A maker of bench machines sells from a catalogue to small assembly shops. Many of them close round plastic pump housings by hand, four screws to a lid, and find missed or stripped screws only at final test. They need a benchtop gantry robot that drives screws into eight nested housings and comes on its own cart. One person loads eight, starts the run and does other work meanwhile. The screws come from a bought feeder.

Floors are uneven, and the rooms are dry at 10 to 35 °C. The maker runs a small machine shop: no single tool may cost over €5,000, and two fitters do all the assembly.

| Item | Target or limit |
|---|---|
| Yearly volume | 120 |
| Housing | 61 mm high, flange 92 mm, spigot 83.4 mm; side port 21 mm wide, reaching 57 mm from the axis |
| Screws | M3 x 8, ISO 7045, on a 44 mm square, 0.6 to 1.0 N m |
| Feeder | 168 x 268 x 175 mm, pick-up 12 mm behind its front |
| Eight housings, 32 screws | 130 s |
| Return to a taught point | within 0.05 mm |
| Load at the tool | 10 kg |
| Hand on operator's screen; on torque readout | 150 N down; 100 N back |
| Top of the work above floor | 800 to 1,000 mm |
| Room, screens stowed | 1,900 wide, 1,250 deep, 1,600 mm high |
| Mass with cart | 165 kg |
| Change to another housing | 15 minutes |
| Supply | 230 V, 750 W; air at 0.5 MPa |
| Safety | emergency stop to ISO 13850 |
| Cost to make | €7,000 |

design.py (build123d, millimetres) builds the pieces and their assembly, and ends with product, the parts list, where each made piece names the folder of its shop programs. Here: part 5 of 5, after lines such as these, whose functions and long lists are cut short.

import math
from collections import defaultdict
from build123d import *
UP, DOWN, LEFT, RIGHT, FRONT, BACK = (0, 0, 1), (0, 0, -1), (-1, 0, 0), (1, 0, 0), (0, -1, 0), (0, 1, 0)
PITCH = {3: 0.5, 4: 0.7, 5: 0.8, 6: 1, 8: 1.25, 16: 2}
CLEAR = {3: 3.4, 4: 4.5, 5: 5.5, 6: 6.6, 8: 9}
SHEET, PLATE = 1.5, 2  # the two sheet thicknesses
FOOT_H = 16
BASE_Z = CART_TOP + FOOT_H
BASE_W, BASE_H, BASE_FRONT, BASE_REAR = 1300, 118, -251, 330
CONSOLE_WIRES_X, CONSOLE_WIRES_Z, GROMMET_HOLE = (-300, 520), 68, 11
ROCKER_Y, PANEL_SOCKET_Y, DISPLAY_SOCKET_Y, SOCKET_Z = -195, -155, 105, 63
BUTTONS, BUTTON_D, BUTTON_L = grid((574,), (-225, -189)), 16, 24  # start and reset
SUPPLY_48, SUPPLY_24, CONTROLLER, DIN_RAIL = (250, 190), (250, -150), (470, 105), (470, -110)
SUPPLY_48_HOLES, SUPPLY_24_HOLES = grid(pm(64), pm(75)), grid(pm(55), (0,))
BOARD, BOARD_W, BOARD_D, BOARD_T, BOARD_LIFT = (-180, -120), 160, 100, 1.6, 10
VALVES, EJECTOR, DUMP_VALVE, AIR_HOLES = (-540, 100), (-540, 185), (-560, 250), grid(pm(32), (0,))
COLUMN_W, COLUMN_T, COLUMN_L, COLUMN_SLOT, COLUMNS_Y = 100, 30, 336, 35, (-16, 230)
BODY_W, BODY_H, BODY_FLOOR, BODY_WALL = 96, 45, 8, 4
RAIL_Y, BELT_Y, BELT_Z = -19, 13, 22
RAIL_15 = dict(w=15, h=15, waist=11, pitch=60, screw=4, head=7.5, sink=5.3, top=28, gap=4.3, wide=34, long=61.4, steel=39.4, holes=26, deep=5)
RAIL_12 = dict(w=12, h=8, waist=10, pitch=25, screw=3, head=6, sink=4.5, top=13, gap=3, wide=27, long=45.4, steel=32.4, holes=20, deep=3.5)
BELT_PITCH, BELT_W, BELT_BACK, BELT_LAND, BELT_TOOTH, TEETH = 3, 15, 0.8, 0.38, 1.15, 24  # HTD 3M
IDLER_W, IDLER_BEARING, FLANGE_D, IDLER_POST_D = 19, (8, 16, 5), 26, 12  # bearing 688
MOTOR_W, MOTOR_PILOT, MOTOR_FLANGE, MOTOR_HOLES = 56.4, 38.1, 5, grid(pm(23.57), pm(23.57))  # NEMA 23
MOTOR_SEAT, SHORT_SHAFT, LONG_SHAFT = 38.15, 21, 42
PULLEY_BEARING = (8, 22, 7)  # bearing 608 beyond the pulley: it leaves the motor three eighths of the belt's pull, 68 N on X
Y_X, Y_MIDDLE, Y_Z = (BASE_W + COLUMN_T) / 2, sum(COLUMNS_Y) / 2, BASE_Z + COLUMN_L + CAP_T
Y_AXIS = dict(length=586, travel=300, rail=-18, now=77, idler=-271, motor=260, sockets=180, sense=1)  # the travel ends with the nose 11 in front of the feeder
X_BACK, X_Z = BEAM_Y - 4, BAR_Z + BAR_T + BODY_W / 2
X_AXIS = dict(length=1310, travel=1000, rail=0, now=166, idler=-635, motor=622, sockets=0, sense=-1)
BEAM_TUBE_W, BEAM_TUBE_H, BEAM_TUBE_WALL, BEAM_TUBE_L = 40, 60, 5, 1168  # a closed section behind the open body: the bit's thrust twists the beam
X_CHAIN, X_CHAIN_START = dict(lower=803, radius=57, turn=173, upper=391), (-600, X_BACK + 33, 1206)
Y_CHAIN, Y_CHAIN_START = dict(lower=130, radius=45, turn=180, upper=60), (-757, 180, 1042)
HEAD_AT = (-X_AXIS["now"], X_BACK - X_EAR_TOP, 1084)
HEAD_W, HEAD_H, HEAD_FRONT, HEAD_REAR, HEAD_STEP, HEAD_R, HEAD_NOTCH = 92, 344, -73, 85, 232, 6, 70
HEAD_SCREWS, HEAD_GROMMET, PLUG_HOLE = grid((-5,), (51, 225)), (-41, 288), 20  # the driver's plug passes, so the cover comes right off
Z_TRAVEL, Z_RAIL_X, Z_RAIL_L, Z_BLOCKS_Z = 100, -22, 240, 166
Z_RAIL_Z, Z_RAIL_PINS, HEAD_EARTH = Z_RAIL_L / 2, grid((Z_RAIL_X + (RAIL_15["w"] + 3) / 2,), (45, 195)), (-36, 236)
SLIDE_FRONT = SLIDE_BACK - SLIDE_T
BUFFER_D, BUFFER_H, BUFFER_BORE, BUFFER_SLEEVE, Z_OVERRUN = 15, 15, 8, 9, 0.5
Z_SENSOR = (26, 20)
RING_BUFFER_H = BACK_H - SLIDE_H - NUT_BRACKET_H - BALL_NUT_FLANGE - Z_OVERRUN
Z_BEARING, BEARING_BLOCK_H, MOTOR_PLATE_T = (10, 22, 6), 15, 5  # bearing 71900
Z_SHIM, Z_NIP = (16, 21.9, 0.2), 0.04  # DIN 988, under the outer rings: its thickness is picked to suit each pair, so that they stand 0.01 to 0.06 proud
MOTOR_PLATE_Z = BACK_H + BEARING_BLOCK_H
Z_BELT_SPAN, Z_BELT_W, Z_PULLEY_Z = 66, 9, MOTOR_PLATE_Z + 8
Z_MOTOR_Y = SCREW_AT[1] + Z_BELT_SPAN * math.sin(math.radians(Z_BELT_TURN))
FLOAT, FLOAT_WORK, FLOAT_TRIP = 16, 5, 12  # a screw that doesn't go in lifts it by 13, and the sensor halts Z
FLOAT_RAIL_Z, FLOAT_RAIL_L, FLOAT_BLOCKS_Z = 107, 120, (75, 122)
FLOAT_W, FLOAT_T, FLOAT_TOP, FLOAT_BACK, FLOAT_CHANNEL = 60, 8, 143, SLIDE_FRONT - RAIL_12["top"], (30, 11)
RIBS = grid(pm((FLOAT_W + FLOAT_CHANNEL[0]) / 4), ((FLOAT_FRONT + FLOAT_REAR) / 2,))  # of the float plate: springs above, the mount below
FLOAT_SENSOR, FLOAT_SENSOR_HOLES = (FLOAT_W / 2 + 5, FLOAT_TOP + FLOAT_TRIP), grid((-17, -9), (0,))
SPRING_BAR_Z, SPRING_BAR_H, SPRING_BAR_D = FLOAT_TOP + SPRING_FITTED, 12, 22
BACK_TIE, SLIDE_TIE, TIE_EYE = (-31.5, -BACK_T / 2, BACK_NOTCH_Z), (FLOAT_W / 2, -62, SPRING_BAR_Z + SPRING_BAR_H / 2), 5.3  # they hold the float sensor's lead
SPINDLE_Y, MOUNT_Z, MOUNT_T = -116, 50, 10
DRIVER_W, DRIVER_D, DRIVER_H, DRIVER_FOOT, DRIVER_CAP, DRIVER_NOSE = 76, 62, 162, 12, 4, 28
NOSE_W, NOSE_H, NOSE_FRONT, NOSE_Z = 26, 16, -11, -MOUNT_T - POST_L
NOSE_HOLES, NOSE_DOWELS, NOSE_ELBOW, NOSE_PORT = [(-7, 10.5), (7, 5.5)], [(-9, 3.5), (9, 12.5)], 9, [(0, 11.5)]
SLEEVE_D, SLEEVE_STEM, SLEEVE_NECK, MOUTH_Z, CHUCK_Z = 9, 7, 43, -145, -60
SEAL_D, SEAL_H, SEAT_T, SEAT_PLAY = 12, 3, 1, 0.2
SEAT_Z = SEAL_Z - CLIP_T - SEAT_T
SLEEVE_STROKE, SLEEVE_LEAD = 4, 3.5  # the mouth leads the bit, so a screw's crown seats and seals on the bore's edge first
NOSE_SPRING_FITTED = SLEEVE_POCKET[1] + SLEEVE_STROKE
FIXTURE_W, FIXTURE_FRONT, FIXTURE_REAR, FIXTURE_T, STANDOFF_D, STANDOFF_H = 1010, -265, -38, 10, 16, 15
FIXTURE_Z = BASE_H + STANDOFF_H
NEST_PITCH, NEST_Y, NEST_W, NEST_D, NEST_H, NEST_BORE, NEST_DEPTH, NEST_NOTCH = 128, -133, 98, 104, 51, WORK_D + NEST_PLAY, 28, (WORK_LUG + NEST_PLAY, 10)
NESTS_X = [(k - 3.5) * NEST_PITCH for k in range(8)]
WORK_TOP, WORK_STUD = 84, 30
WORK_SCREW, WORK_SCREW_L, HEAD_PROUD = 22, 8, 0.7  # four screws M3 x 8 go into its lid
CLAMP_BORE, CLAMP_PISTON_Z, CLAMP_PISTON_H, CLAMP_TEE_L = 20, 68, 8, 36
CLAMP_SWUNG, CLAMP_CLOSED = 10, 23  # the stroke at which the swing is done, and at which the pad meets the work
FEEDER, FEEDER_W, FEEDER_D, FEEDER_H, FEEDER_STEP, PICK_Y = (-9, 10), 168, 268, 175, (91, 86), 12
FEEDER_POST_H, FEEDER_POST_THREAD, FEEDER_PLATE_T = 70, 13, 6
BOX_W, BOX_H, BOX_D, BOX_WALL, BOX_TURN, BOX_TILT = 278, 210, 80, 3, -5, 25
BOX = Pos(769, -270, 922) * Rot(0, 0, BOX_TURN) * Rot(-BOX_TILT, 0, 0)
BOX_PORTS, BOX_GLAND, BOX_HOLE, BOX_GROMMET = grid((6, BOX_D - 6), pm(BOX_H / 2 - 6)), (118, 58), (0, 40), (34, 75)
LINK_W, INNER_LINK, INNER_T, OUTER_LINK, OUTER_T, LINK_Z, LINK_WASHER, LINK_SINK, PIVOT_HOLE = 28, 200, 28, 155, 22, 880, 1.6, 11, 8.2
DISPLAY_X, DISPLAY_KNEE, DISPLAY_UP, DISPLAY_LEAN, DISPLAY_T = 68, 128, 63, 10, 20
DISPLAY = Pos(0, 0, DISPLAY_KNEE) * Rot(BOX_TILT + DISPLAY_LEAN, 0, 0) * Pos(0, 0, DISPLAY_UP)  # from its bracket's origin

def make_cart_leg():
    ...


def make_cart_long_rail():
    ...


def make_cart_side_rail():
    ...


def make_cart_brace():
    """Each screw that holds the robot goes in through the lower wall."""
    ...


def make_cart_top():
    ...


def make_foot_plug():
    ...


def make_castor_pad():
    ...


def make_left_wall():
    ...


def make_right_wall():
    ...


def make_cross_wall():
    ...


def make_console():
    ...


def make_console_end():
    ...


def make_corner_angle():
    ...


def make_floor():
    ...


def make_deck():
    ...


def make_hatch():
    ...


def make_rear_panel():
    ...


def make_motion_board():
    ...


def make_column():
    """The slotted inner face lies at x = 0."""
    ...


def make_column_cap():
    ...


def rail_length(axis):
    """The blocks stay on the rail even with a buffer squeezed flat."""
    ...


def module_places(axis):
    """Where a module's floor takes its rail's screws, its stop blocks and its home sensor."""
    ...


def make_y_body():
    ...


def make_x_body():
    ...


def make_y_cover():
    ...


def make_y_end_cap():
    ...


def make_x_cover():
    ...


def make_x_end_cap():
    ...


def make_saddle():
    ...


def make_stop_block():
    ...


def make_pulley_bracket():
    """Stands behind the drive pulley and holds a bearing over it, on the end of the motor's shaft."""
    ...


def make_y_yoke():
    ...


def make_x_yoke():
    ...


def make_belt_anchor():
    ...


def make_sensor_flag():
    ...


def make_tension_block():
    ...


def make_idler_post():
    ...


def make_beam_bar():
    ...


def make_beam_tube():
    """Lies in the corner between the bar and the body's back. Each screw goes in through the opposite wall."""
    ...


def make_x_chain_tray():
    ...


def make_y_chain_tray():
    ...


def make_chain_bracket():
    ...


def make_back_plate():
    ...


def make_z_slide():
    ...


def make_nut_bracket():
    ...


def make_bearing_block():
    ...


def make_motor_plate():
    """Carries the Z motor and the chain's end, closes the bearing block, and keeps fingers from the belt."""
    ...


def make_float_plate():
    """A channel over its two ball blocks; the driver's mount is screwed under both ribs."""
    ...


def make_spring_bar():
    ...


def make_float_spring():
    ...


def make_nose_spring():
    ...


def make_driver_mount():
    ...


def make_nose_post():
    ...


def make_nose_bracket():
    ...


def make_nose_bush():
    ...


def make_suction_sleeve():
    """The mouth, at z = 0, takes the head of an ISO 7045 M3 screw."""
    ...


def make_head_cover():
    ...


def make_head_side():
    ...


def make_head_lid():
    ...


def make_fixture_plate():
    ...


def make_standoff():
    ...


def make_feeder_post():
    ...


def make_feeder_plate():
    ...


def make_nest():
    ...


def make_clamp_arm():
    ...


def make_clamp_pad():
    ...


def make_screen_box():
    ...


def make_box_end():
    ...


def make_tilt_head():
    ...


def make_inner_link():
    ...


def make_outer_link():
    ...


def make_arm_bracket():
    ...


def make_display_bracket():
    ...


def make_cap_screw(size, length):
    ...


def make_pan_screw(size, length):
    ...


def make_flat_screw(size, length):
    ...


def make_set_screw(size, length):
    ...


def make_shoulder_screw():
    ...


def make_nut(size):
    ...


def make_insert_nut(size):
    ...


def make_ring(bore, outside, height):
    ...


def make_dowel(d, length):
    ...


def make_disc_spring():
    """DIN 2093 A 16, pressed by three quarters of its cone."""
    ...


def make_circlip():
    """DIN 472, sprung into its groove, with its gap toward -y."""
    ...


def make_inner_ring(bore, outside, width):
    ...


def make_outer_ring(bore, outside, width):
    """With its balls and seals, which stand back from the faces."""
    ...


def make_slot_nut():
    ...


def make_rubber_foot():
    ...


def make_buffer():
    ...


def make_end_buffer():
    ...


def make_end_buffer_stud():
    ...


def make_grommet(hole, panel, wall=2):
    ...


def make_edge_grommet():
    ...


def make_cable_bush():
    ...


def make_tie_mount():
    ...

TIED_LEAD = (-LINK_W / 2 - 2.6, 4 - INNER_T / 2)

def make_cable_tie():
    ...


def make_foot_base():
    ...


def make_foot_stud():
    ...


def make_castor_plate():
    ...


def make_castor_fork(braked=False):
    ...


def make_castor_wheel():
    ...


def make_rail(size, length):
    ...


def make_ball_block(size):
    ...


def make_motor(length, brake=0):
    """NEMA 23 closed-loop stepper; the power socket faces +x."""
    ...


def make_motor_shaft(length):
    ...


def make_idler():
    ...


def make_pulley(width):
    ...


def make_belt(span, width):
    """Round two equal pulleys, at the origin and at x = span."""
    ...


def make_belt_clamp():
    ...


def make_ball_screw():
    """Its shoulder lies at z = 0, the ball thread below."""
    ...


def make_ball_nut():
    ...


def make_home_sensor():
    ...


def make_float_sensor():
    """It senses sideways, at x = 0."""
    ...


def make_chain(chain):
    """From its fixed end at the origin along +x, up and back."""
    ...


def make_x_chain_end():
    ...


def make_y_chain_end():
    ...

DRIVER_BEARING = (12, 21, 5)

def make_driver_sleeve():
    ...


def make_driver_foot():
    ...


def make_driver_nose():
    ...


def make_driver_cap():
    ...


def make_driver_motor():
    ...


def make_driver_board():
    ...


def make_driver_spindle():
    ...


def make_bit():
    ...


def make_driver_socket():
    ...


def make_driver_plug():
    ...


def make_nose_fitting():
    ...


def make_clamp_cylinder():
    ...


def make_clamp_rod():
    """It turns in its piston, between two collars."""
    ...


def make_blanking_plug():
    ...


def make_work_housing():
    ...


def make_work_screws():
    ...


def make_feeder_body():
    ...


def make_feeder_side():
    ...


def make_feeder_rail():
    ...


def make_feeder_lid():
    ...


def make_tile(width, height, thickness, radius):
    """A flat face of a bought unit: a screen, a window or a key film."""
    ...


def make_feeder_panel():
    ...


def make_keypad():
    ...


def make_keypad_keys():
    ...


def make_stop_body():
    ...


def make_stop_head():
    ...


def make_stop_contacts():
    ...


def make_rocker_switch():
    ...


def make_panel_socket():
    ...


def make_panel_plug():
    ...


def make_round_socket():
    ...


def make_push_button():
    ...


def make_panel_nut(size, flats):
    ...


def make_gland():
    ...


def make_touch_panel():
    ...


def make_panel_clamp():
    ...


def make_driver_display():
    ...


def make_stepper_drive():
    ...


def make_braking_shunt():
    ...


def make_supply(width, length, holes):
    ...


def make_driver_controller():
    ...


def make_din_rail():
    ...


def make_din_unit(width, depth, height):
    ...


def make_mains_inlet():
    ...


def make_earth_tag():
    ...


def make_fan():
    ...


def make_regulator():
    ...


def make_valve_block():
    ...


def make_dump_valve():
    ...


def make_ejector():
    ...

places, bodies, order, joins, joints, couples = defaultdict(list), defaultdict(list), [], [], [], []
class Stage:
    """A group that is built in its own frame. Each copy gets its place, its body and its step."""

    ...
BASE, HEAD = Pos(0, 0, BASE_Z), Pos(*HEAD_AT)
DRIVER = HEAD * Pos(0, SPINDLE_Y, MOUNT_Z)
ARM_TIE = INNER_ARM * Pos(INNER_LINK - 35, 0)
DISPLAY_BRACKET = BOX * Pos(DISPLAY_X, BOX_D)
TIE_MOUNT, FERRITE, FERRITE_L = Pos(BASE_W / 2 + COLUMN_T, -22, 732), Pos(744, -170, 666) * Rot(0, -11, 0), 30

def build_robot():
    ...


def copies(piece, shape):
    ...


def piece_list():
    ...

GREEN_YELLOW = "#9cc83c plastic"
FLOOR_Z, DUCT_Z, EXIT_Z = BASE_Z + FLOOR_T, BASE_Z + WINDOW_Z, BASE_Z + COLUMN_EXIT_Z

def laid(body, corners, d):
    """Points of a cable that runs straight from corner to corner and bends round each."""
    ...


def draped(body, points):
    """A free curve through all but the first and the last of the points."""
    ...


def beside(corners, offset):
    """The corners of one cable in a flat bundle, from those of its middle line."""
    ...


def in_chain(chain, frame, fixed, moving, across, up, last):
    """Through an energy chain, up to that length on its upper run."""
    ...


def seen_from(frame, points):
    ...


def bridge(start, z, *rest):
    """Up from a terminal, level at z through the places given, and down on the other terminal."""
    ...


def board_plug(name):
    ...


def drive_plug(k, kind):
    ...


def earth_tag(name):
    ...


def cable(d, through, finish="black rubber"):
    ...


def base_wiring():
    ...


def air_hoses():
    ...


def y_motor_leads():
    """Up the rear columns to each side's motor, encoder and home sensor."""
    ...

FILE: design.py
def trunk_leads():
    """Up the left front column, through the Y chain to the beam, and through the X chain to the head."""
    y, (chain_x, _, chain_z), upper_z = COLUMNS_Y[0], Y_CHAIN_START, Y_CHAIN_START[2] + 2 * Y_CHAIN["radius"]
    _, beam_y, beam_z = X_CHAIN_START
    climb = [(-600, y, DUCT_Z), (-Y_X, y, DUCT_Z), (-Y_X, y, EXIT_Z), (-712, y, EXIT_Z), (chain_x, 50, EXIT_Z), (chain_x, 90, EXIT_Z), (chain_x, 90, chain_z), (chain_x, 140, chain_z)]
    crossing = [(chain_x, 250, upper_z), (chain_x, beam_y, upper_z), (-700, beam_y, upper_z), (-700, beam_y, beam_z - 28), (-660, beam_y, beam_z), (-630, beam_y, beam_z)]

    def through_y(d, across, up, rest):
        chain = in_chain(Y_CHAIN, Pos(*Y_CHAIN_START) * Rot(0, 0, 90), "frame", "beam", across, up, 30)
        return chain + laid("beam", rest(beside(crossing, (across, 0, -up))), d)

    def through_x(d, across, up, rest):
        chain = in_chain(X_CHAIN, Pos(*X_CHAIN_START), "beam", "head", -across, up, X_CHAIN["upper"] - 10)
        mouth, way = Vector(chain[-1][1]), Vector(chain[-1][2])
        corner = mouth + way * ((HEAD_AT[0] + rest[0][0] - mouth.X) / way.X)
        return chain[:-1] + laid("head", [mouth, corner] + seen_from(HEAD, rest), d)

    def to_beam(d, across, up, start, rest):
        way_in = bridge(start, DUCT_Z + up, (start[0] + 10 - across, y + across))[:-1] if isinstance(start, tuple) else start
        return laid("frame", way_in + beside(climb, (0, across, up))[1:], d) + through_y(d, across, up, rest)

    def to_head(d, across, start, rest, up=-3.5):
        return to_beam(d, across, up, start, list) + through_x(d, across, -up, rest)

    motor_x, motor_z, sensor_x = -X_AXIS["motor"], X_Z - BELT_Y, -module_places(X_AXIS)[2][0]
    leads = [
        cable(5, to_beam(5, 6.5, 3.5, drive_plug(2, "motor"), lambda c: c[:2] + [c[1] + (28, 0, 0), (-712, X_BACK + 68, motor_z), (motor_x - 36, X_BACK + 68, motor_z)])),
        cable(4, to_beam(4, 12.5, 3.5, drive_plug(2, "encoder"), lambda c: c[:2] + [c[1] + (22, 0, 0), (-702, X_BACK + 83, motor_z), (motor_x - MOTOR_W / 2, X_BACK + 83, motor_z)])),
        cable(3, to_beam(3, 0, 3.5, board_plug("X home"), lambda c: c[:2] + bridge(tuple(c[2]), 1175, (sensor_x, beam_y), (sensor_x, X_BACK + BEAM_TUBE_W + 14, motor_z)) + [(sensor_x, X_BACK - BODY_FLOOR, motor_z)])),
    ]
    rear, power_z, encoder_z = beam_y - HEAD_AT[1], MOTOR_PLATE_Z - 48, MOTOR_PLATE_Z - 93
    leads += [
        cable(5, to_head(5, 6.5, drive_plug(3, "motor"), [(-52, rear + 6.5, power_z - 8), (0, rear + 6.5, power_z), (0, Z_MOTOR_Y + 36, power_z)])),
        cable(4, to_head(4, 12.5, drive_plug(3, "encoder"), [(-60, rear + 12.5, encoder_z), (-60, Z_MOTOR_Y, encoder_z), (-MOTOR_W / 2, Z_MOTOR_Y, encoder_z)])),
        cable(3, to_head(3, 0.5, board_plug("Z home"), [(-41, 80, 276), (-41, 4, 276), (-8, -11.8, 276), (-8, -11.8, Z_SENSOR[1]), (Z_SENSOR[0] - 7, -11.8, Z_SENSOR[1])])),
    ]

    # Between its two ties the float sensor's lead arches over the slide, 200 long, and bends no tighter than 10 diameters over Z's travel.
    fixed, moving = Vector(BACK_TIE) + (0, 0, TIE_EYE), Vector(SLIDE_TIE) + (TIE_EYE, 0, 0)
    arch = [fixed, (-31, -27, 260), (-23, -53, 278), (3, -67, 290), (31, -69, 275), (40, -66, 244), moving]
    (x, z), front, back = FLOAT_SENSOR, HEAD_FRONT + SHEET + 1.7, SLIDE_FRONT - 3
    tail = [moving + (0, 0, 2), moving - (0, 0, 10), (x, front, z + 10), (x, front, z - 36), (x, back, z - 36), (x, back, z - 21)]
    lead = to_head(3, -5, board_plug("float"), [(fixed.X, 80, fixed.Z), fixed - (0, 2, 0)], 3.5)
    lead += draped("head", seen_from(HEAD, arch))[:2] + draped("slide", seen_from(HEAD, arch))[2:]
    leads.append(cable(3, lead + laid("slide", seen_from(HEAD, tail), 3)))

    across, up = -12, 3.5  # the earth lead, 2.5 mm2, from tag to tag
    wall, column, y_tray, x_tray = map(earth_tag, ("wall 1", "column", "Y tray", "X tray"))
    lane, entry, (x, z) = beside(climb, (0, across, up)), beside(crossing, (across, 0, -up))[-1], HEAD_EARTH
    earth = [
        laid("frame", [wall, (-596, wall.Y, wall.Z), (-596, lane[0].Y, lane[0].Z), *lane[1:4], (lane[3].X, column.Y, column.Z), column], 3),
        laid("frame", [column, *[(-726, *p) for p in ((column.Y, column.Z), (column.Y, Y_Z + 6), (115, Y_Z + 6), (140, y_tray.Z), (y_tray.Y, y_tray.Z))], y_tray], 3),
        laid("frame", [y_tray, (lane[-1].X, y_tray.Y, y_tray.Z), (lane[-1].X, 115, y_tray.Z), (lane[-1].X, 115, lane[-1].Z), lane[-1]], 3)
        + through_y(3, across, up, lambda c: c[:2] + bridge(tuple(c[2]), x_tray.Z, (x_tray.X, c[2].Y), tuple(x_tray))[:-1]),
        laid("beam", [x_tray, (x_tray.X, entry.Y, x_tray.Z + 6), (entry.X - 48, entry.Y, x_tray.Z + 6), entry - (48, 0, 0), entry], 3)
        + through_x(3, across, -up, [(-54, rear + across, z - 12), (-54, 22, z - 12), (x, 14, z - 12), (x, 1.8, z - 12)]),
    ]
    leads += [cable(3, run, GREEN_YELLOW) for run in earth]

    grommet_y, grommet_z = HEAD_GROMMET
    lead = to_head(6, -11.5, [(CONTROLLER[0] - 20, CONTROLLER[1] - 60, 710), (CONTROLLER[0] - 20, 10, 710), (380, 10, DUCT_Z - 3.5), (40, 10, DUCT_Z - 3.5), (0, y - 11.5, DUCT_Z - 3.5)],
                   [(-33, 70, grommet_z), (-33, 7, grommet_z), (-18, -16, grommet_z), (-18, grommet_y, grommet_z), (-HEAD_W / 2, grommet_y, grommet_z)])
    plug = (DRIVER * Pos(0, 0, DRIVER_H + 76)).position
    loop = [lead[-1][1], (-238, 60, 1379), (-243, 44, 1406), (-208, 11, 1424), (-174, -6, 1403), plug]
    leads.append(cable(6, lead + draped("head", loop)[:2] + draped("driver", loop)[2:] + [["driver", list(plug), DOWN]], "#4cb848 rubber"))

    for ends in ([(0, 0, DRIVER_H), (0, 0, 141.6)], [(-18, 10, 140), (-18, 10, 125)]):  # inside the driver: socket to board, board to windings
        leads.append(cable(3, laid("driver", seen_from(DRIVER, ends), 3)))

    source = [(EJECTOR[0] - 24, EJECTOR[1], 702), (-585, EJECTOR[1], 702), (-585, 60, DUCT_Z - 3.5), (-585, y - 4.5, DUCT_Z - 3.5)]
    hose = to_head(4, -4.5, source, [(-37, 76, 258), (-37, -22, 258), (-37, -22, 320)])
    nose_x, nose_z = -NOSE_W / 2 - NOSE_ELBOW, MOUNT_Z + NOSE_Z + NOSE_PORT[0][1]
    drop = seen_from(HEAD, [(-37, -54, 320), (-37, -54, nose_z), (nose_x, -84, nose_z), (nose_x, SPINDLE_Y + 4, nose_z)])
    return leads + [cable(4, hose + laid("driver", drop, 4), "black plastic")]


def screen_leads():
    plug = Vector(BASE_W / 2 + 58, PANEL_SOCKET_Y, BASE_Z + SOCKET_Z)
    inside = seen_from(BOX, [(*BOX_GLAND, -BOX_H / 2 - 12), (*BOX_GLAND, -40), (60, BOX_GLAND[1], -40), (60, 27, -40)])
    ferrite = seen_from(FERRITE, [(0, 0, FERRITE_L), (0, 0, 0)])
    hanging = [(759, -175, 620), (807, -180, 549), (856, -185, 450), (891, -190, 329), (877, -195, 249), (815, -200, 197), (754, -205, 213), (738, -210, 284), (783, -225, 442), (851, -255, 613), (883, -290, 718)]
    panel = [["frame", list(plug), RIGHT]] + laid("frame", ferrite, 6) + draped("frame", ferrite[1:] + hanging + inside[:1]) + laid("screen", inside, 6)

    socket = Vector(BASE_W / 2 + 30, DISPLAY_SOCKET_Y, BASE_Z + SOCKET_Z + 8)
    tie = seen_from(TIE_MOUNT, [(TIE_EYE, 0, -4), (TIE_EYE, 0, 30)])
    x, z = BOX_GROMMET
    rising = seen_from(BOX, [(*BOX_HOLE, -BOX_H / 2), (*BOX_HOLE, -70), (x, 50, 0), (x, 50, z), (x, BOX_D + 22, z), (x, BOX_D + 22, 150)]) + seen_from(DISPLAY_BRACKET * DISPLAY, [(x - DISPLAY_X, 24, 0), (x - DISPLAY_X, 0, 0)])
    arm = seen_from(ARM_TIE, [(-70, *TIED_LEAD), (2, *TIED_LEAD)])
    loop = [(897, -89, 867), (921, -82, 858), (926, -58, 844), (903, -38, 837), (862, -44, 845), (812, -100, 836), (785, -185, 806), (770, -240, 779), (764, -274, 783)]
    display = [["frame", list(socket), RIGHT]] + draped("frame", [socket, (699, 104, 724), (694, 68, 686), (688, 10, 690), tie[0]])
    display += laid("frame", tie, 5) + draped("frame", [tie[1], (722, -46, 815), arm[0]]) + laid("inner arm", arm, 5)
    display += draped("outer arm", arm[1:] + loop[:7]) + draped("screen", loop[5:] + rising[:1]) + laid("screen", rising, 5)
    return [cable(6, panel), cable(5, display)]


if __name__ == "__main__":
    build_robot()
    assembly = Compound(children=[
        *copies("Cart leg", make_cart_leg()),  # Cart leg
        *copies("Cart side rail", make_cart_side_rail()),  # Cart side rail
        *copies("Cart long rail", make_cart_long_rail()),  # Cart long rail
        *copies("Cart brace", make_cart_brace()),  # Cart brace
        *copies("Foot plug", make_foot_plug()),  # Foot plug
        *copies("Castor pad", make_castor_pad()),  # Castor pad
        *copies("Cart top", make_cart_top()),  # Cart top
        *copies("Foot stud", make_foot_stud()),  # Foot stud
        *copies("Foot base", make_foot_base()),  # Foot base
        *copies("Nut M16", make_nut(16)),  # Nut M16
        *copies("Castor plate", make_castor_plate()),  # Castor plate
        *copies("Castor fork", make_castor_fork()),  # Castor fork
        *copies("Castor wheel", make_castor_wheel()),  # Castor wheel
        *copies("Nut M6", make_nut(6)),  # Nut M6
        *copies("Braked castor fork", make_castor_fork(braked=True)),  # Braked castor fork
        *copies("Base spacer", make_ring(CLEAR[5], 16, FOOT_H)),  # Base spacer
        *copies("Floor", make_floor()),  # Floor
        *copies("Left wall", make_left_wall()),  # Left wall
        *copies("Cross wall", make_cross_wall()),  # Cross wall
        *copies("Right wall", make_right_wall()),  # Right wall
        *copies("Rubber foot", make_rubber_foot()),  # Rubber foot
        *copies("Slot nut", make_slot_nut()),  # Slot nut
        *copies("Console", make_console()),  # Console
        *copies("Panel grommet", make_grommet(GROMMET_HOLE, BOX_WALL)),  # Panel grommet
        *copies("Stop contacts", make_stop_contacts()),  # Stop contacts
        *copies("Stop body", make_stop_body()),  # Stop body
        *copies("Stop head", make_stop_head()),  # Stop head
        *copies("Keypad", make_keypad()),  # Keypad
        *copies("Keypad film", make_tile(149, 46, 0.5, 3)),  # Keypad film
        *copies("Keypad keys", make_keypad_keys()),  # Keypad keys
        *copies("Keypad window", make_tile(42, 27, 0.4, 1)),  # Keypad window
        *copies("Console end", make_console_end()),  # Console end
        *copies("Corner angle", make_corner_angle()),  # Corner angle
        *copies("Rear panel", make_rear_panel()),  # Rear panel
        *copies("Serrated washer", make_ring(4.3, 8, 0.8)),  # Serrated washer
        *copies("Earth tag", make_earth_tag()),  # Earth tag
        *copies("Mains inlet", make_mains_inlet()),  # Mains inlet
        *copies("Fan", make_fan()),  # Fan
        *copies("Filter regulator", make_regulator()),  # Filter regulator
        *copies("Rocker switch", make_rocker_switch()),  # Rocker switch
        *copies("Panel socket", make_panel_socket()),  # Panel socket
        *copies("Panel plug", make_panel_plug()),  # Panel plug
        *copies("Display socket", make_round_socket()),  # Display socket
        *copies("Display socket nut", make_panel_nut(16, 19)),  # Display socket nut
        *copies("Stepper drive", make_stepper_drive()),  # Stepper drive
        *copies("Braking shunt", make_braking_shunt()),  # Braking shunt
        *copies("Driver controller", make_driver_controller()),  # Driver controller
        *copies("Valve block", make_valve_block()),  # Valve block
        *copies("Ejector", make_ejector()),  # Ejector
        *copies("Dump valve", make_dump_valve()),  # Dump valve
        *copies("Motor supply", make_supply(115, 215, SUPPLY_48_HOLES)),  # Motor supply
        *copies("Logic supply", make_supply(97, 129, SUPPLY_24_HOLES)),  # Logic supply
        *copies("DIN rail", make_din_rail()),  # DIN rail
        *copies("Terminal row", make_din_unit(52, 50, 48)),  # Terminal row
        *copies("Contactor", make_din_unit(45, 58, 66)),  # Contactor
        *copies("Safety relay", make_din_unit(22.5, 90, 92)),  # Safety relay
        *copies("Board spacer", make_ring(3.2, 6, BOARD_LIFT)),  # Board spacer
        *copies("Motion board", make_motion_board()),  # Motion board
        *copies("Column", make_column()),  # Column
        *copies("Edge grommet", make_edge_grommet()),  # Edge grommet
        *copies("Column cap", make_column_cap()),  # Column cap
        *copies("Cap dowel", make_dowel(4, 24)),  # Cap dowel
        *copies("Y body", make_y_body()),  # Y body
        *copies("Y rail", make_rail(RAIL_15, rail_length(Y_AXIS))),  # Y rail
        *copies("Y block", make_ball_block(RAIL_15)),  # Y block
        *copies("Stop block", make_stop_block()),  # Stop block
        *copies("End buffer", make_end_buffer()),  # End buffer
        *copies("End buffer stud", make_end_buffer_stud()),  # End buffer stud
        *copies("Buffer", make_buffer()),  # Buffer
        *copies("Buffer sleeve", make_ring(4.3, BUFFER_BORE, BUFFER_SLEEVE)),  # Buffer sleeve
        *copies("Cable bush", make_cable_bush()),  # Cable bush
        *copies("Home sensor", make_home_sensor()),  # Home sensor
        *copies("Y motor", make_motor(56)),  # Y motor
        *copies("Y motor shaft", make_motor_shaft(LONG_SHAFT)),  # Y motor shaft
        *copies("Wide pulley", make_pulley(BELT_W)),  # Wide pulley
        *copies("Pulley bracket", make_pulley_bracket()),  # Pulley bracket
        *copies("Pulley bearing outer", make_outer_ring(*PULLEY_BEARING)),  # Pulley bearing outer
        *copies("Pulley bearing inner", make_inner_ring(*PULLEY_BEARING)),  # Pulley bearing inner
        *copies("Idler", make_idler()),  # Idler
        *copies("Idler spacer", make_ring(8.1, 10, IDLER_W - 2 * IDLER_BEARING[2])),  # Idler spacer
        *copies("Idler bearing outer", make_outer_ring(*IDLER_BEARING)),  # Idler bearing outer
        *copies("Idler bearing inner", make_inner_ring(*IDLER_BEARING)),  # Idler bearing inner
        *copies("Tension block", make_tension_block()),  # Tension block
        *copies("Idler post", make_idler_post()),  # Idler post
        *copies("Washer M4", make_ring(4.3, 9, 0.8)),  # Washer M4
        *copies("Saddle", make_saddle()),  # Saddle
        *copies("Sensor flag", make_sensor_flag()),  # Sensor flag
        *copies("Belt anchor", make_belt_anchor()),  # Belt anchor
        *copies("Belt clamp", make_belt_clamp()),  # Belt clamp
        *copies("Y belt", make_belt(Y_AXIS["motor"] - Y_AXIS["idler"], BELT_W)),  # Y belt
        *copies("Y yoke", make_y_yoke()),  # Y yoke
        *copies("Y end cap", make_y_end_cap()),  # Y end cap
        *copies("Y cover", make_y_cover()),  # Y cover
        *copies("Y chain tray", make_y_chain_tray()),  # Y chain tray
        *copies("Beam bar", make_beam_bar()),  # Beam bar
        *copies("Chain bracket", make_chain_bracket()),  # Chain bracket
        *copies("X body", make_x_body()),  # X body
        *copies("X rail", make_rail(RAIL_15, rail_length(X_AXIS))),  # X rail
        *copies("X block", make_ball_block(RAIL_15)),  # X block
        *copies("X motor", make_motor(76)),  # X motor
        *copies("X motor shaft", make_motor_shaft(LONG_SHAFT)),  # X motor shaft
        *copies("X belt", make_belt(X_AXIS["motor"] - X_AXIS["idler"], BELT_W)),  # X belt
        *copies("X yoke", make_x_yoke()),  # X yoke
        *copies("X end cap", make_x_end_cap()),  # X end cap
        *copies("X cover", make_x_cover()),  # X cover
        *copies("Beam tube", make_beam_tube()),  # Beam tube
        *copies("X chain tray", make_x_chain_tray()),  # X chain tray
        *copies("Back plate", make_back_plate()),  # Back plate
        *copies("Small dowel", make_dowel(3, 12)),  # Small dowel
        *copies("Z rail", make_rail(RAIL_15, Z_RAIL_L)),  # Z rail
        *copies("Z block", make_ball_block(RAIL_15)),  # Z block
        *copies("Z slide", make_z_slide()),  # Z slide
        *copies("Nut bracket", make_nut_bracket()),  # Nut bracket
        *copies("Ball nut", make_ball_nut()),  # Ball nut
        *copies("Ball screw", make_ball_screw()),  # Ball screw
        *copies("Ring buffer", make_ring(13, 24, RING_BUFFER_H)),  # Ring buffer
        *copies("Bearing block", make_bearing_block()),  # Bearing block
        *copies("Screw bearing outer", make_outer_ring(*Z_BEARING)),  # Screw bearing outer
        *copies("Screw bearing inner", make_inner_ring(*Z_BEARING)),  # Screw bearing inner
        *copies("Bearing shim", make_ring(*Z_SHIM)),  # Bearing shim
        *copies("Shim ring", make_ring(10.05, 14, 2)),  # Shim ring
        *copies("Lock nut M10", make_nut(10)),  # Lock nut M10
        *copies("Motor plate", make_motor_plate()),  # Motor plate
        *copies("Z motor", make_motor(56, brake=30)),  # Z motor
        *copies("Z motor shaft", make_motor_shaft(SHORT_SHAFT)),  # Z motor shaft
        *copies("Insert nut M4", make_insert_nut(4)),  # Insert nut M4
        *copies("Narrow pulley", make_pulley(Z_BELT_W)),  # Narrow pulley
        *copies("Z belt", make_belt(Z_BELT_SPAN, Z_BELT_W)),  # Z belt
        *copies("Float rail", make_rail(RAIL_12, FLOAT_RAIL_L)),  # Float rail
        *copies("Float block", make_ball_block(RAIL_12)),  # Float block
        *copies("Float plate", make_float_plate()),  # Float plate
        *copies("Spring bar", make_spring_bar()),  # Spring bar
        *copies("Float spring", make_float_spring()),  # Float spring
        *copies("Shoulder screw", make_shoulder_screw()),  # Shoulder screw
        *copies("Float sensor", make_float_sensor()),  # Float sensor
        *copies("Driver mount", make_driver_mount()),  # Driver mount
        *copies("Nose post", make_nose_post()),  # Nose post
        *copies("Driver foot", make_driver_foot()),  # Driver foot
        *copies("Driver nose", make_driver_nose()),  # Driver nose
        *copies("Driver sleeve", make_driver_sleeve()),  # Driver sleeve
        *copies("Driver cap", make_driver_cap()),  # Driver cap
        *copies("Driver motor", make_driver_motor()),  # Driver motor
        *copies("Driver board", make_driver_board()),  # Driver board
        *copies("Driver socket", make_driver_socket()),  # Driver socket
        *copies("Driver plug", make_driver_plug()),  # Driver plug
        *copies("Driver bearing", make_ring(DRIVER_BEARING[0] + 0.06, *DRIVER_BEARING[1:])),  # Driver bearing
        *copies("Driver spindle", make_driver_spindle()),  # Driver spindle
        *copies("Bit", make_bit()),  # Bit
        *copies("Nose bracket", make_nose_bracket()),  # Nose bracket
        *copies("Nose bush", make_nose_bush()),  # Nose bush
        *copies("Nose spring", make_nose_spring()),  # Nose spring
        *copies("Spring seat", make_ring(4.3, SEAL_D - 0.2, SEAT_T)),  # Spring seat
        *copies("Seat circlip", make_circlip()),  # Seat circlip
        *copies("Bit seal", make_ring(3.92, SEAL_D + 0.2, SEAL_H)),  # Bit seal
        *copies("Suction sleeve", make_suction_sleeve()),  # Suction sleeve
        *copies("Nose fitting", make_nose_fitting()),  # Nose fitting
        *copies("Head cover", make_head_cover()),  # Head cover
        *copies("Head side", make_head_side()),  # Head side
        *copies("Head lid", make_head_lid()),  # Head lid
        *copies("Grommet", make_grommet(PLUG_HOLE, SHEET, 6.5)),  # Grommet
        *copies("Y chain", make_chain(Y_CHAIN)),  # Y chain
        *copies("Y chain end", make_y_chain_end()),  # Y chain end
        *copies("X chain", make_chain(X_CHAIN)),  # X chain
        *copies("X chain end", make_x_chain_end()),  # X chain end
        *copies("Fixture plate", make_fixture_plate()),  # Fixture plate
        *copies("Dowel", make_dowel(4, 16)),  # Dowel
        *copies("Nest", make_nest()),  # Nest
        *copies("Left clamp cylinder", make_clamp_cylinder()),  # Left clamp cylinder
        *copies("Left clamp rod", make_clamp_rod()),  # Left clamp rod
        *copies("Left clamp piston", make_ring(8.1, CLAMP_BORE - 0.1, CLAMP_PISTON_H)),  # Left clamp piston
        *copies("Clamp arm", make_clamp_arm()),  # Clamp arm
        *copies("Clamp pad", make_clamp_pad()),  # Clamp pad
        *copies("Right clamp cylinder", make_clamp_cylinder()),  # Right clamp cylinder
        *copies("Right clamp rod", make_clamp_rod()),  # Right clamp rod
        *copies("Right clamp piston", make_ring(8.1, CLAMP_BORE - 0.1, CLAMP_PISTON_H)),  # Right clamp piston
        *copies("Blanking plug", make_blanking_plug()),  # Blanking plug
        *copies("Feeder plate", make_feeder_plate()),  # Feeder plate
        *copies("Feeder post", make_feeder_post()),  # Feeder post
        *copies("Feeder body", make_feeder_body()),  # Feeder body
        *copies("Feeder side", make_feeder_side()),  # Feeder side
        *copies("Feeder rail", make_feeder_rail()),  # Feeder rail
        *copies("Feeder lid", make_feeder_lid()),  # Feeder lid
        *copies("Feeder panel", make_feeder_panel()),  # Feeder panel
        *copies("Feeder counter", make_tile(34, 16, 0.5, 1)),  # Feeder counter
        *copies("Deck", make_deck()),  # Deck
        *copies("Hatch", make_hatch()),  # Hatch
        *copies("Fixture dowel", make_dowel(6, 30)),  # Fixture dowel
        *copies("Push button", make_push_button()),  # Push button
        *copies("Push button nut", make_panel_nut(BUTTON_D, 19)),  # Push button nut
        *copies("Standoff", make_standoff()),  # Standoff
        *copies("Arm bracket", make_arm_bracket()),  # Arm bracket
        *copies("Inner link", make_inner_link()),  # Inner link
        *copies("Arm washer", make_ring(8.4, LINK_W, LINK_WASHER)),  # Arm washer
        *copies("Disc spring", make_disc_spring()),  # Disc spring
        *copies("Insert nut M8", make_insert_nut(8)),  # Insert nut M8
        *copies("Screen box", make_screen_box()),  # Screen box
        *copies("Tilt head", make_tilt_head()),  # Tilt head
        *copies("Gland", make_gland()),  # Gland
        *copies("Gland nut", make_panel_nut(12, 17)),  # Gland nut
        *copies("Touch panel", make_touch_panel()),  # Touch panel
        *copies("Touch glass", make_tile(153.8, 89.8, 0.6, 0.5)),  # Touch glass
        *copies("Panel clamp", make_panel_clamp()),  # Panel clamp
        *copies("Display bracket", make_display_bracket()),  # Display bracket
        *copies("Driver display", make_driver_display()),  # Driver display
        *copies("Display glass", make_tile(110, 58, 0.6, 0.5)),  # Display glass
        *copies("Display button", make_tile(11, 11, 1.5, 5.4)),  # Display button
        *copies("Nut M4", make_nut(4)),  # Nut M4
        *copies("Box end", make_box_end()),  # Box end
        *copies("Outer link", make_outer_link()),  # Outer link
        *copies("Cable tie", make_cable_tie()),  # Cable tie
        *copies("Tie mount", make_tie_mount()),  # Tie mount
        *copies("Ferrite", make_ring(6, 16, FERRITE_L)),  # Ferrite
        *copies("Work housing", make_work_housing()),  # Work housing
        *copies("Work screws", make_work_screws()),  # Work screws
        *copies("Cap screw M3x8", make_cap_screw(3, 8)),  # Cap screw M3x8
        *copies("Cap screw M3x10", make_cap_screw(3, 10)),  # Cap screw M3x10
        *copies("Cap screw M3x16", make_cap_screw(3, 16)),  # Cap screw M3x16
        *copies("Cap screw M4x10", make_cap_screw(4, 10)),  # Cap screw M4x10
        *copies("Cap screw M4x12", make_cap_screw(4, 12)),  # Cap screw M4x12
        *copies("Cap screw M4x16", make_cap_screw(4, 16)),  # Cap screw M4x16
        *copies("Cap screw M4x20", make_cap_screw(4, 20)),  # Cap screw M4x20
        *copies("Cap screw M4x25", make_cap_screw(4, 25)),  # Cap screw M4x25
        *copies("Cap screw M4x40", make_cap_screw(4, 40)),  # Cap screw M4x40
        *copies("Cap screw M5x12", make_cap_screw(5, 12)),  # Cap screw M5x12
        *copies("Cap screw M5x16", make_cap_screw(5, 16)),  # Cap screw M5x16
        *copies("Cap screw M5x25", make_cap_screw(5, 25)),  # Cap screw M5x25
        *copies("Cap screw M5x30", make_cap_screw(5, 30)),  # Cap screw M5x30
        *copies("Cap screw M5x40", make_cap_screw(5, 40)),  # Cap screw M5x40
        *copies("Cap screw M5x50", make_cap_screw(5, 50)),  # Cap screw M5x50
        *copies("Cap screw M6x10", make_cap_screw(6, 10)),  # Cap screw M6x10
        *copies("Cap screw M6x16", make_cap_screw(6, 16)),  # Cap screw M6x16
        *copies("Cap screw M6x25", make_cap_screw(6, 25)),  # Cap screw M6x25
        *copies("Cap screw M6x30", make_cap_screw(6, 30)),  # Cap screw M6x30
        *copies("Cap screw M6x50", make_cap_screw(6, 50)),  # Cap screw M6x50
        *copies("Cap screw M8x65", make_cap_screw(8, 65)),  # Cap screw M8x65
        *copies("Cap screw M8x80", make_cap_screw(8, 80)),  # Cap screw M8x80
        *copies("Flat screw M4x12", make_flat_screw(4, 12)),  # Flat screw M4x12
        *copies("Flat screw M5x12", make_flat_screw(5, 12)),  # Flat screw M5x12
        *copies("Flat screw M5x16", make_flat_screw(5, 16)),  # Flat screw M5x16
        *copies("Flat screw M5x20", make_flat_screw(5, 20)),  # Flat screw M5x20
        *copies("Flat screw M6x16", make_flat_screw(6, 16)),  # Flat screw M6x16
        *copies("Pan screw M3x8", make_pan_screw(3, 8)),  # Pan screw M3x8
        *copies("Pan screw M3x10", make_pan_screw(3, 10)),  # Pan screw M3x10
        *copies("Pan screw M3x16", make_pan_screw(3, 16)),  # Pan screw M3x16
        *copies("Pan screw M4x6", make_pan_screw(4, 6)),  # Pan screw M4x6
        *copies("Pan screw M4x8", make_pan_screw(4, 8)),  # Pan screw M4x8
        *copies("Pan screw M4x10", make_pan_screw(4, 10)),  # Pan screw M4x10
        *copies("Pan screw M4x12", make_pan_screw(4, 12)),  # Pan screw M4x12
        *copies("Pan screw M4x20", make_pan_screw(4, 20)),  # Pan screw M4x20
        *copies("Set screw M3x6", make_set_screw(3, 6)),  # Set screw M3x6
        *copies("Set screw M4x4", make_set_screw(4, 4)),  # Set screw M4x4
        *copies("Set screw M4x16", make_set_screw(4, 16)),  # Set screw M4x16
    ])

    def motor_drive(joint, motor, rated, peak, speed, **more):
        return {"joint": joint, "by": [motor, motor.replace("-", " shaft-")], "rated": rated, "peak": peak, "speed": speed, **more}

    def over(x, y):
        return {"X": x - DRIVER.position.X, "Y": y - DRIVER.position.Y}

    def down_to(z):
        return {"Z": z - DRIVER.position.Z - MOUTH_Z}

    def clamps(part, amount):
        return {f"clamp {part} {k + 1}": math.copysign(amount, x) if part == "swing" else amount for k, x in enumerate(NESTS_X)}

    def drive_one(x, y, count):
        pick_z, work_z = BASE_Z + BASE_H + FEEDER_POST_H + FEEDER_PLATE_T + FEEDER_STEP[1], BASE_Z + FIXTURE_Z + FIXTURE_T + WORK_TOP
        back, turns = SLEEVE_LEAD - HEAD_PROUD, 360 * WORK_SCREW_L / PITCH[3]
        end = count * (turns + 180)
        return [
            {"move": over(FEEDER[0], FEEDER[1] + PICK_Y), "seconds": 0.9},
            {"move": down_to(pick_z + 0.1), "seconds": 0.25},
            {"move": {"Z": 0}, "seconds": 0.25},
            {"move": over(x, y), "seconds": 0.9},
            {"move": down_to(work_z + WORK_SCREW_L), "seconds": 0.5},
            {"move": {"spindle": end - turns, "sleeve": back, **down_to(work_z + WORK_SCREW_L - back)}, "seconds": 0.15},  # the slowly turning bit finds the cross
            {"move": {"spindle": end, "float": FLOAT_WORK, **down_to(work_z - back - FLOAT_WORK)}, "seconds": 0.6},
            {"move": {"Z": 0, "float": 0, "sleeve": 0}, "seconds": 0.55},
        ]

    hands = [("Left" if x < 0 else "Right", k % 4 + 1) for k, x in enumerate(NESTS_X)]
    head = Stage("head", HEAD)
    mouth = head.point(0, SPINDLE_Y, MOUNT_Z + MOUTH_Z)
    seat_z = MOUNT_Z + NOSE_Z + SEAT_Z
    product = {
        "name": "Benchtop gantry screw fastening robot",
        "yearly": 120,
        "pieces": piece_list(),
        "bodies": dict(bodies),
        "joins": joins,
        "joints": joints,
        "couples": couples,
        # Steppers are rated at half their holding torque: 2 x 1.2 and 1.9 N m on pulleys of 11.46 mm radius, 1.2 N m on a lead of 10 mm.
        # X and Y ramp at 2.5 m/s2: 91 N for the beam with head and payload, and 46 N for the head with its payload.
        "drives": [
            motor_drive("Y", "Y motor-1", 104, 208, 800),  # the force of both sides' motors, which the board steps together
            motor_drive("X", "X motor-1", 82, 165, 800),
            motor_drive("Z", "Z motor-1", 320, 640, 200, brake=True),
            {"joint": "spindle", "by": ["Driver motor-1", "Driver spindle-1"], "rated": 0.64, "peak": 1.8, "speed": 18000},
            # 0.5 MPa on the ring of a 20 mm piston; a cam groove in the cylinder swings the rod in the upper part of its stroke
            *[{"joint": f"clamp stroke {k + 1}", "by": [f"{hand} clamp cylinder-{n}", f"{hand} clamp piston-{n}"], "rated": 100, "peak": 120, "speed": 100} for k, (hand, n) in enumerate(hands)],
        ],
        "tools": [{"on": "Suction sleeve-1", "at": mouth, "payload_kg": 10}],
        "springs": [
            *[{"copy": f"Float spring-{k + 1}", "from": ["driver", head.point(*p, FLOAT_TOP)], "to": ["slide", head.point(*p, SPRING_BAR_Z)]} for k, p in enumerate(RIBS)],
            {"copy": "Nose spring-1", "from": ["sleeve", head.point(0, SPINDLE_Y, seat_z - NOSE_SPRING_FITTED)], "to": ["driver", head.point(0, SPINDLE_Y, seat_z)]},
        ],
        "stops": [
            {"joint": "float", "at": 0, "between": ["Shoulder screw-1", "Spring bar-1"]},
            {"joint": "float", "at": FLOAT, "between": ["Float plate-1", "Spring bar-1"]},
            {"joint": "sleeve", "at": 0, "between": ["Suction sleeve-1", "Nose bush-1"]},
            {"joint": "sleeve", "at": SLEEVE_STROKE, "between": ["Suction sleeve-1", "Spring seat-1"]},
        ],
        "carries": [{"on": ["Nest-4"], "newtons": 250}],  # a clamp's pull and the driver's greatest thrust
        "slings": [["Y chain-1", "frame", "beam"], ["X chain-1", "beam", "head"]],
        # Rails
        #   230 V, 3.3 A (6.8 A at 110 V): inlet with an 8 A slow fuse, rocker switch, terminal row; on to the logic supply, and through the contactor to the motor supply and the driver controller.
        #     The earth core goes to its own screw in the floor and to the terminal row; from there to rear panel, console, deck and all four walls,
        #     and on to the left front column, both chain trays and the head. The screwdriver's lead is screened, and its own earth core bonds the driver.
        #   48 V, 7.3 A: motor supply to the four stepper drives (5 A each), a pair of 1 mm2 each, and to the shunt that burns their braking energy (11 J a stop).
        #   24 V, 4.5 A: logic supply to the motion board, safety relay and fan; the board passes it to sensors, feeder and touch panel.
        #   24 V safe, 0.6 A: through the safety relay's contacts to the dump valve, and to the board's plugs for the clamp valve, the vacuum valve and the Z brake.
        #   5 V, 1 A: converter on the motion board, for its logic, the keypad and the drives' step inputs.
        # Loads and inputs
        #   Left and right Y motors (2.8 A) and encoders: drives 1 and 2, leads up the rear columns, beside those of their home sensors.
        #   X motor (2.8 A) and encoder: drive 3, through the Y chain, with the X home sensor's lead.
        #   Z motor (2.8 A) and encoder: drive 4, through both chains, with the Z home sensor's lead. Its brake: board output, two cores of the motor lead.
        #   Screwdriver motor and encoder: driver controller, one lead through both chains; its display: the lead along the arm.
        #   Home sensors, float sensor, vacuum switch, feeder, start button and the controller's OK and fault lines: opto inputs of the board. Clamp and vacuum valves: its outputs.
        #     The vacuum switch is set to 48 kPa: the long hose gives about 30 with the mouth open, and over 60 with a head on its seat.
        #   Stop button: two channels into the safety relay. Without the board's help it drops the contactor (axes and spindle) and the safe 24 V:
        #     the Z brake closes, and the dump valve vents the clamps. Once the button is released, nothing moves until reset and start are pressed.
        "cables": base_wiring() + air_hoses() + y_motor_leads() + trunk_leads() + screen_leads(),
        "order": order,
        "show": [
            {"move": clamps("swing", 90) | clamps("stroke", CLAMP_SWUNG), "seconds": 0.4},
            {"move": clamps("stroke", CLAMP_CLOSED), "seconds": 0.3},
            *drive_one(NESTS_X[0] + WORK_SCREW, NEST_Y - WORK_SCREW, 1),
            *drive_one(NESTS_X[5] - WORK_SCREW, NEST_Y - WORK_SCREW, 2),
            {"move": {"X": 0, "Y": 0, **clamps("stroke", CLAMP_SWUNG)}, "seconds": 0.9},
            {"move": clamps("swing", 0) | clamps("stroke", 0), "seconds": 0.4},
        ],
        "spec": {
            "grams": 130000,
            "volts": 230,
            "watts": 750,
            "loads": [  # a hand on each screen, the Y drive's peak force on the nose
                {"on": "Screen box-1", "newtons": 150, "way": DOWN},
                {"on": "Driver display-1", "newtons": 100, "way": BACK},
                {"on": "Suction sleeve-1", "newtons": 208, "way": BACK, "at": mouth},
            ],
        },
    }
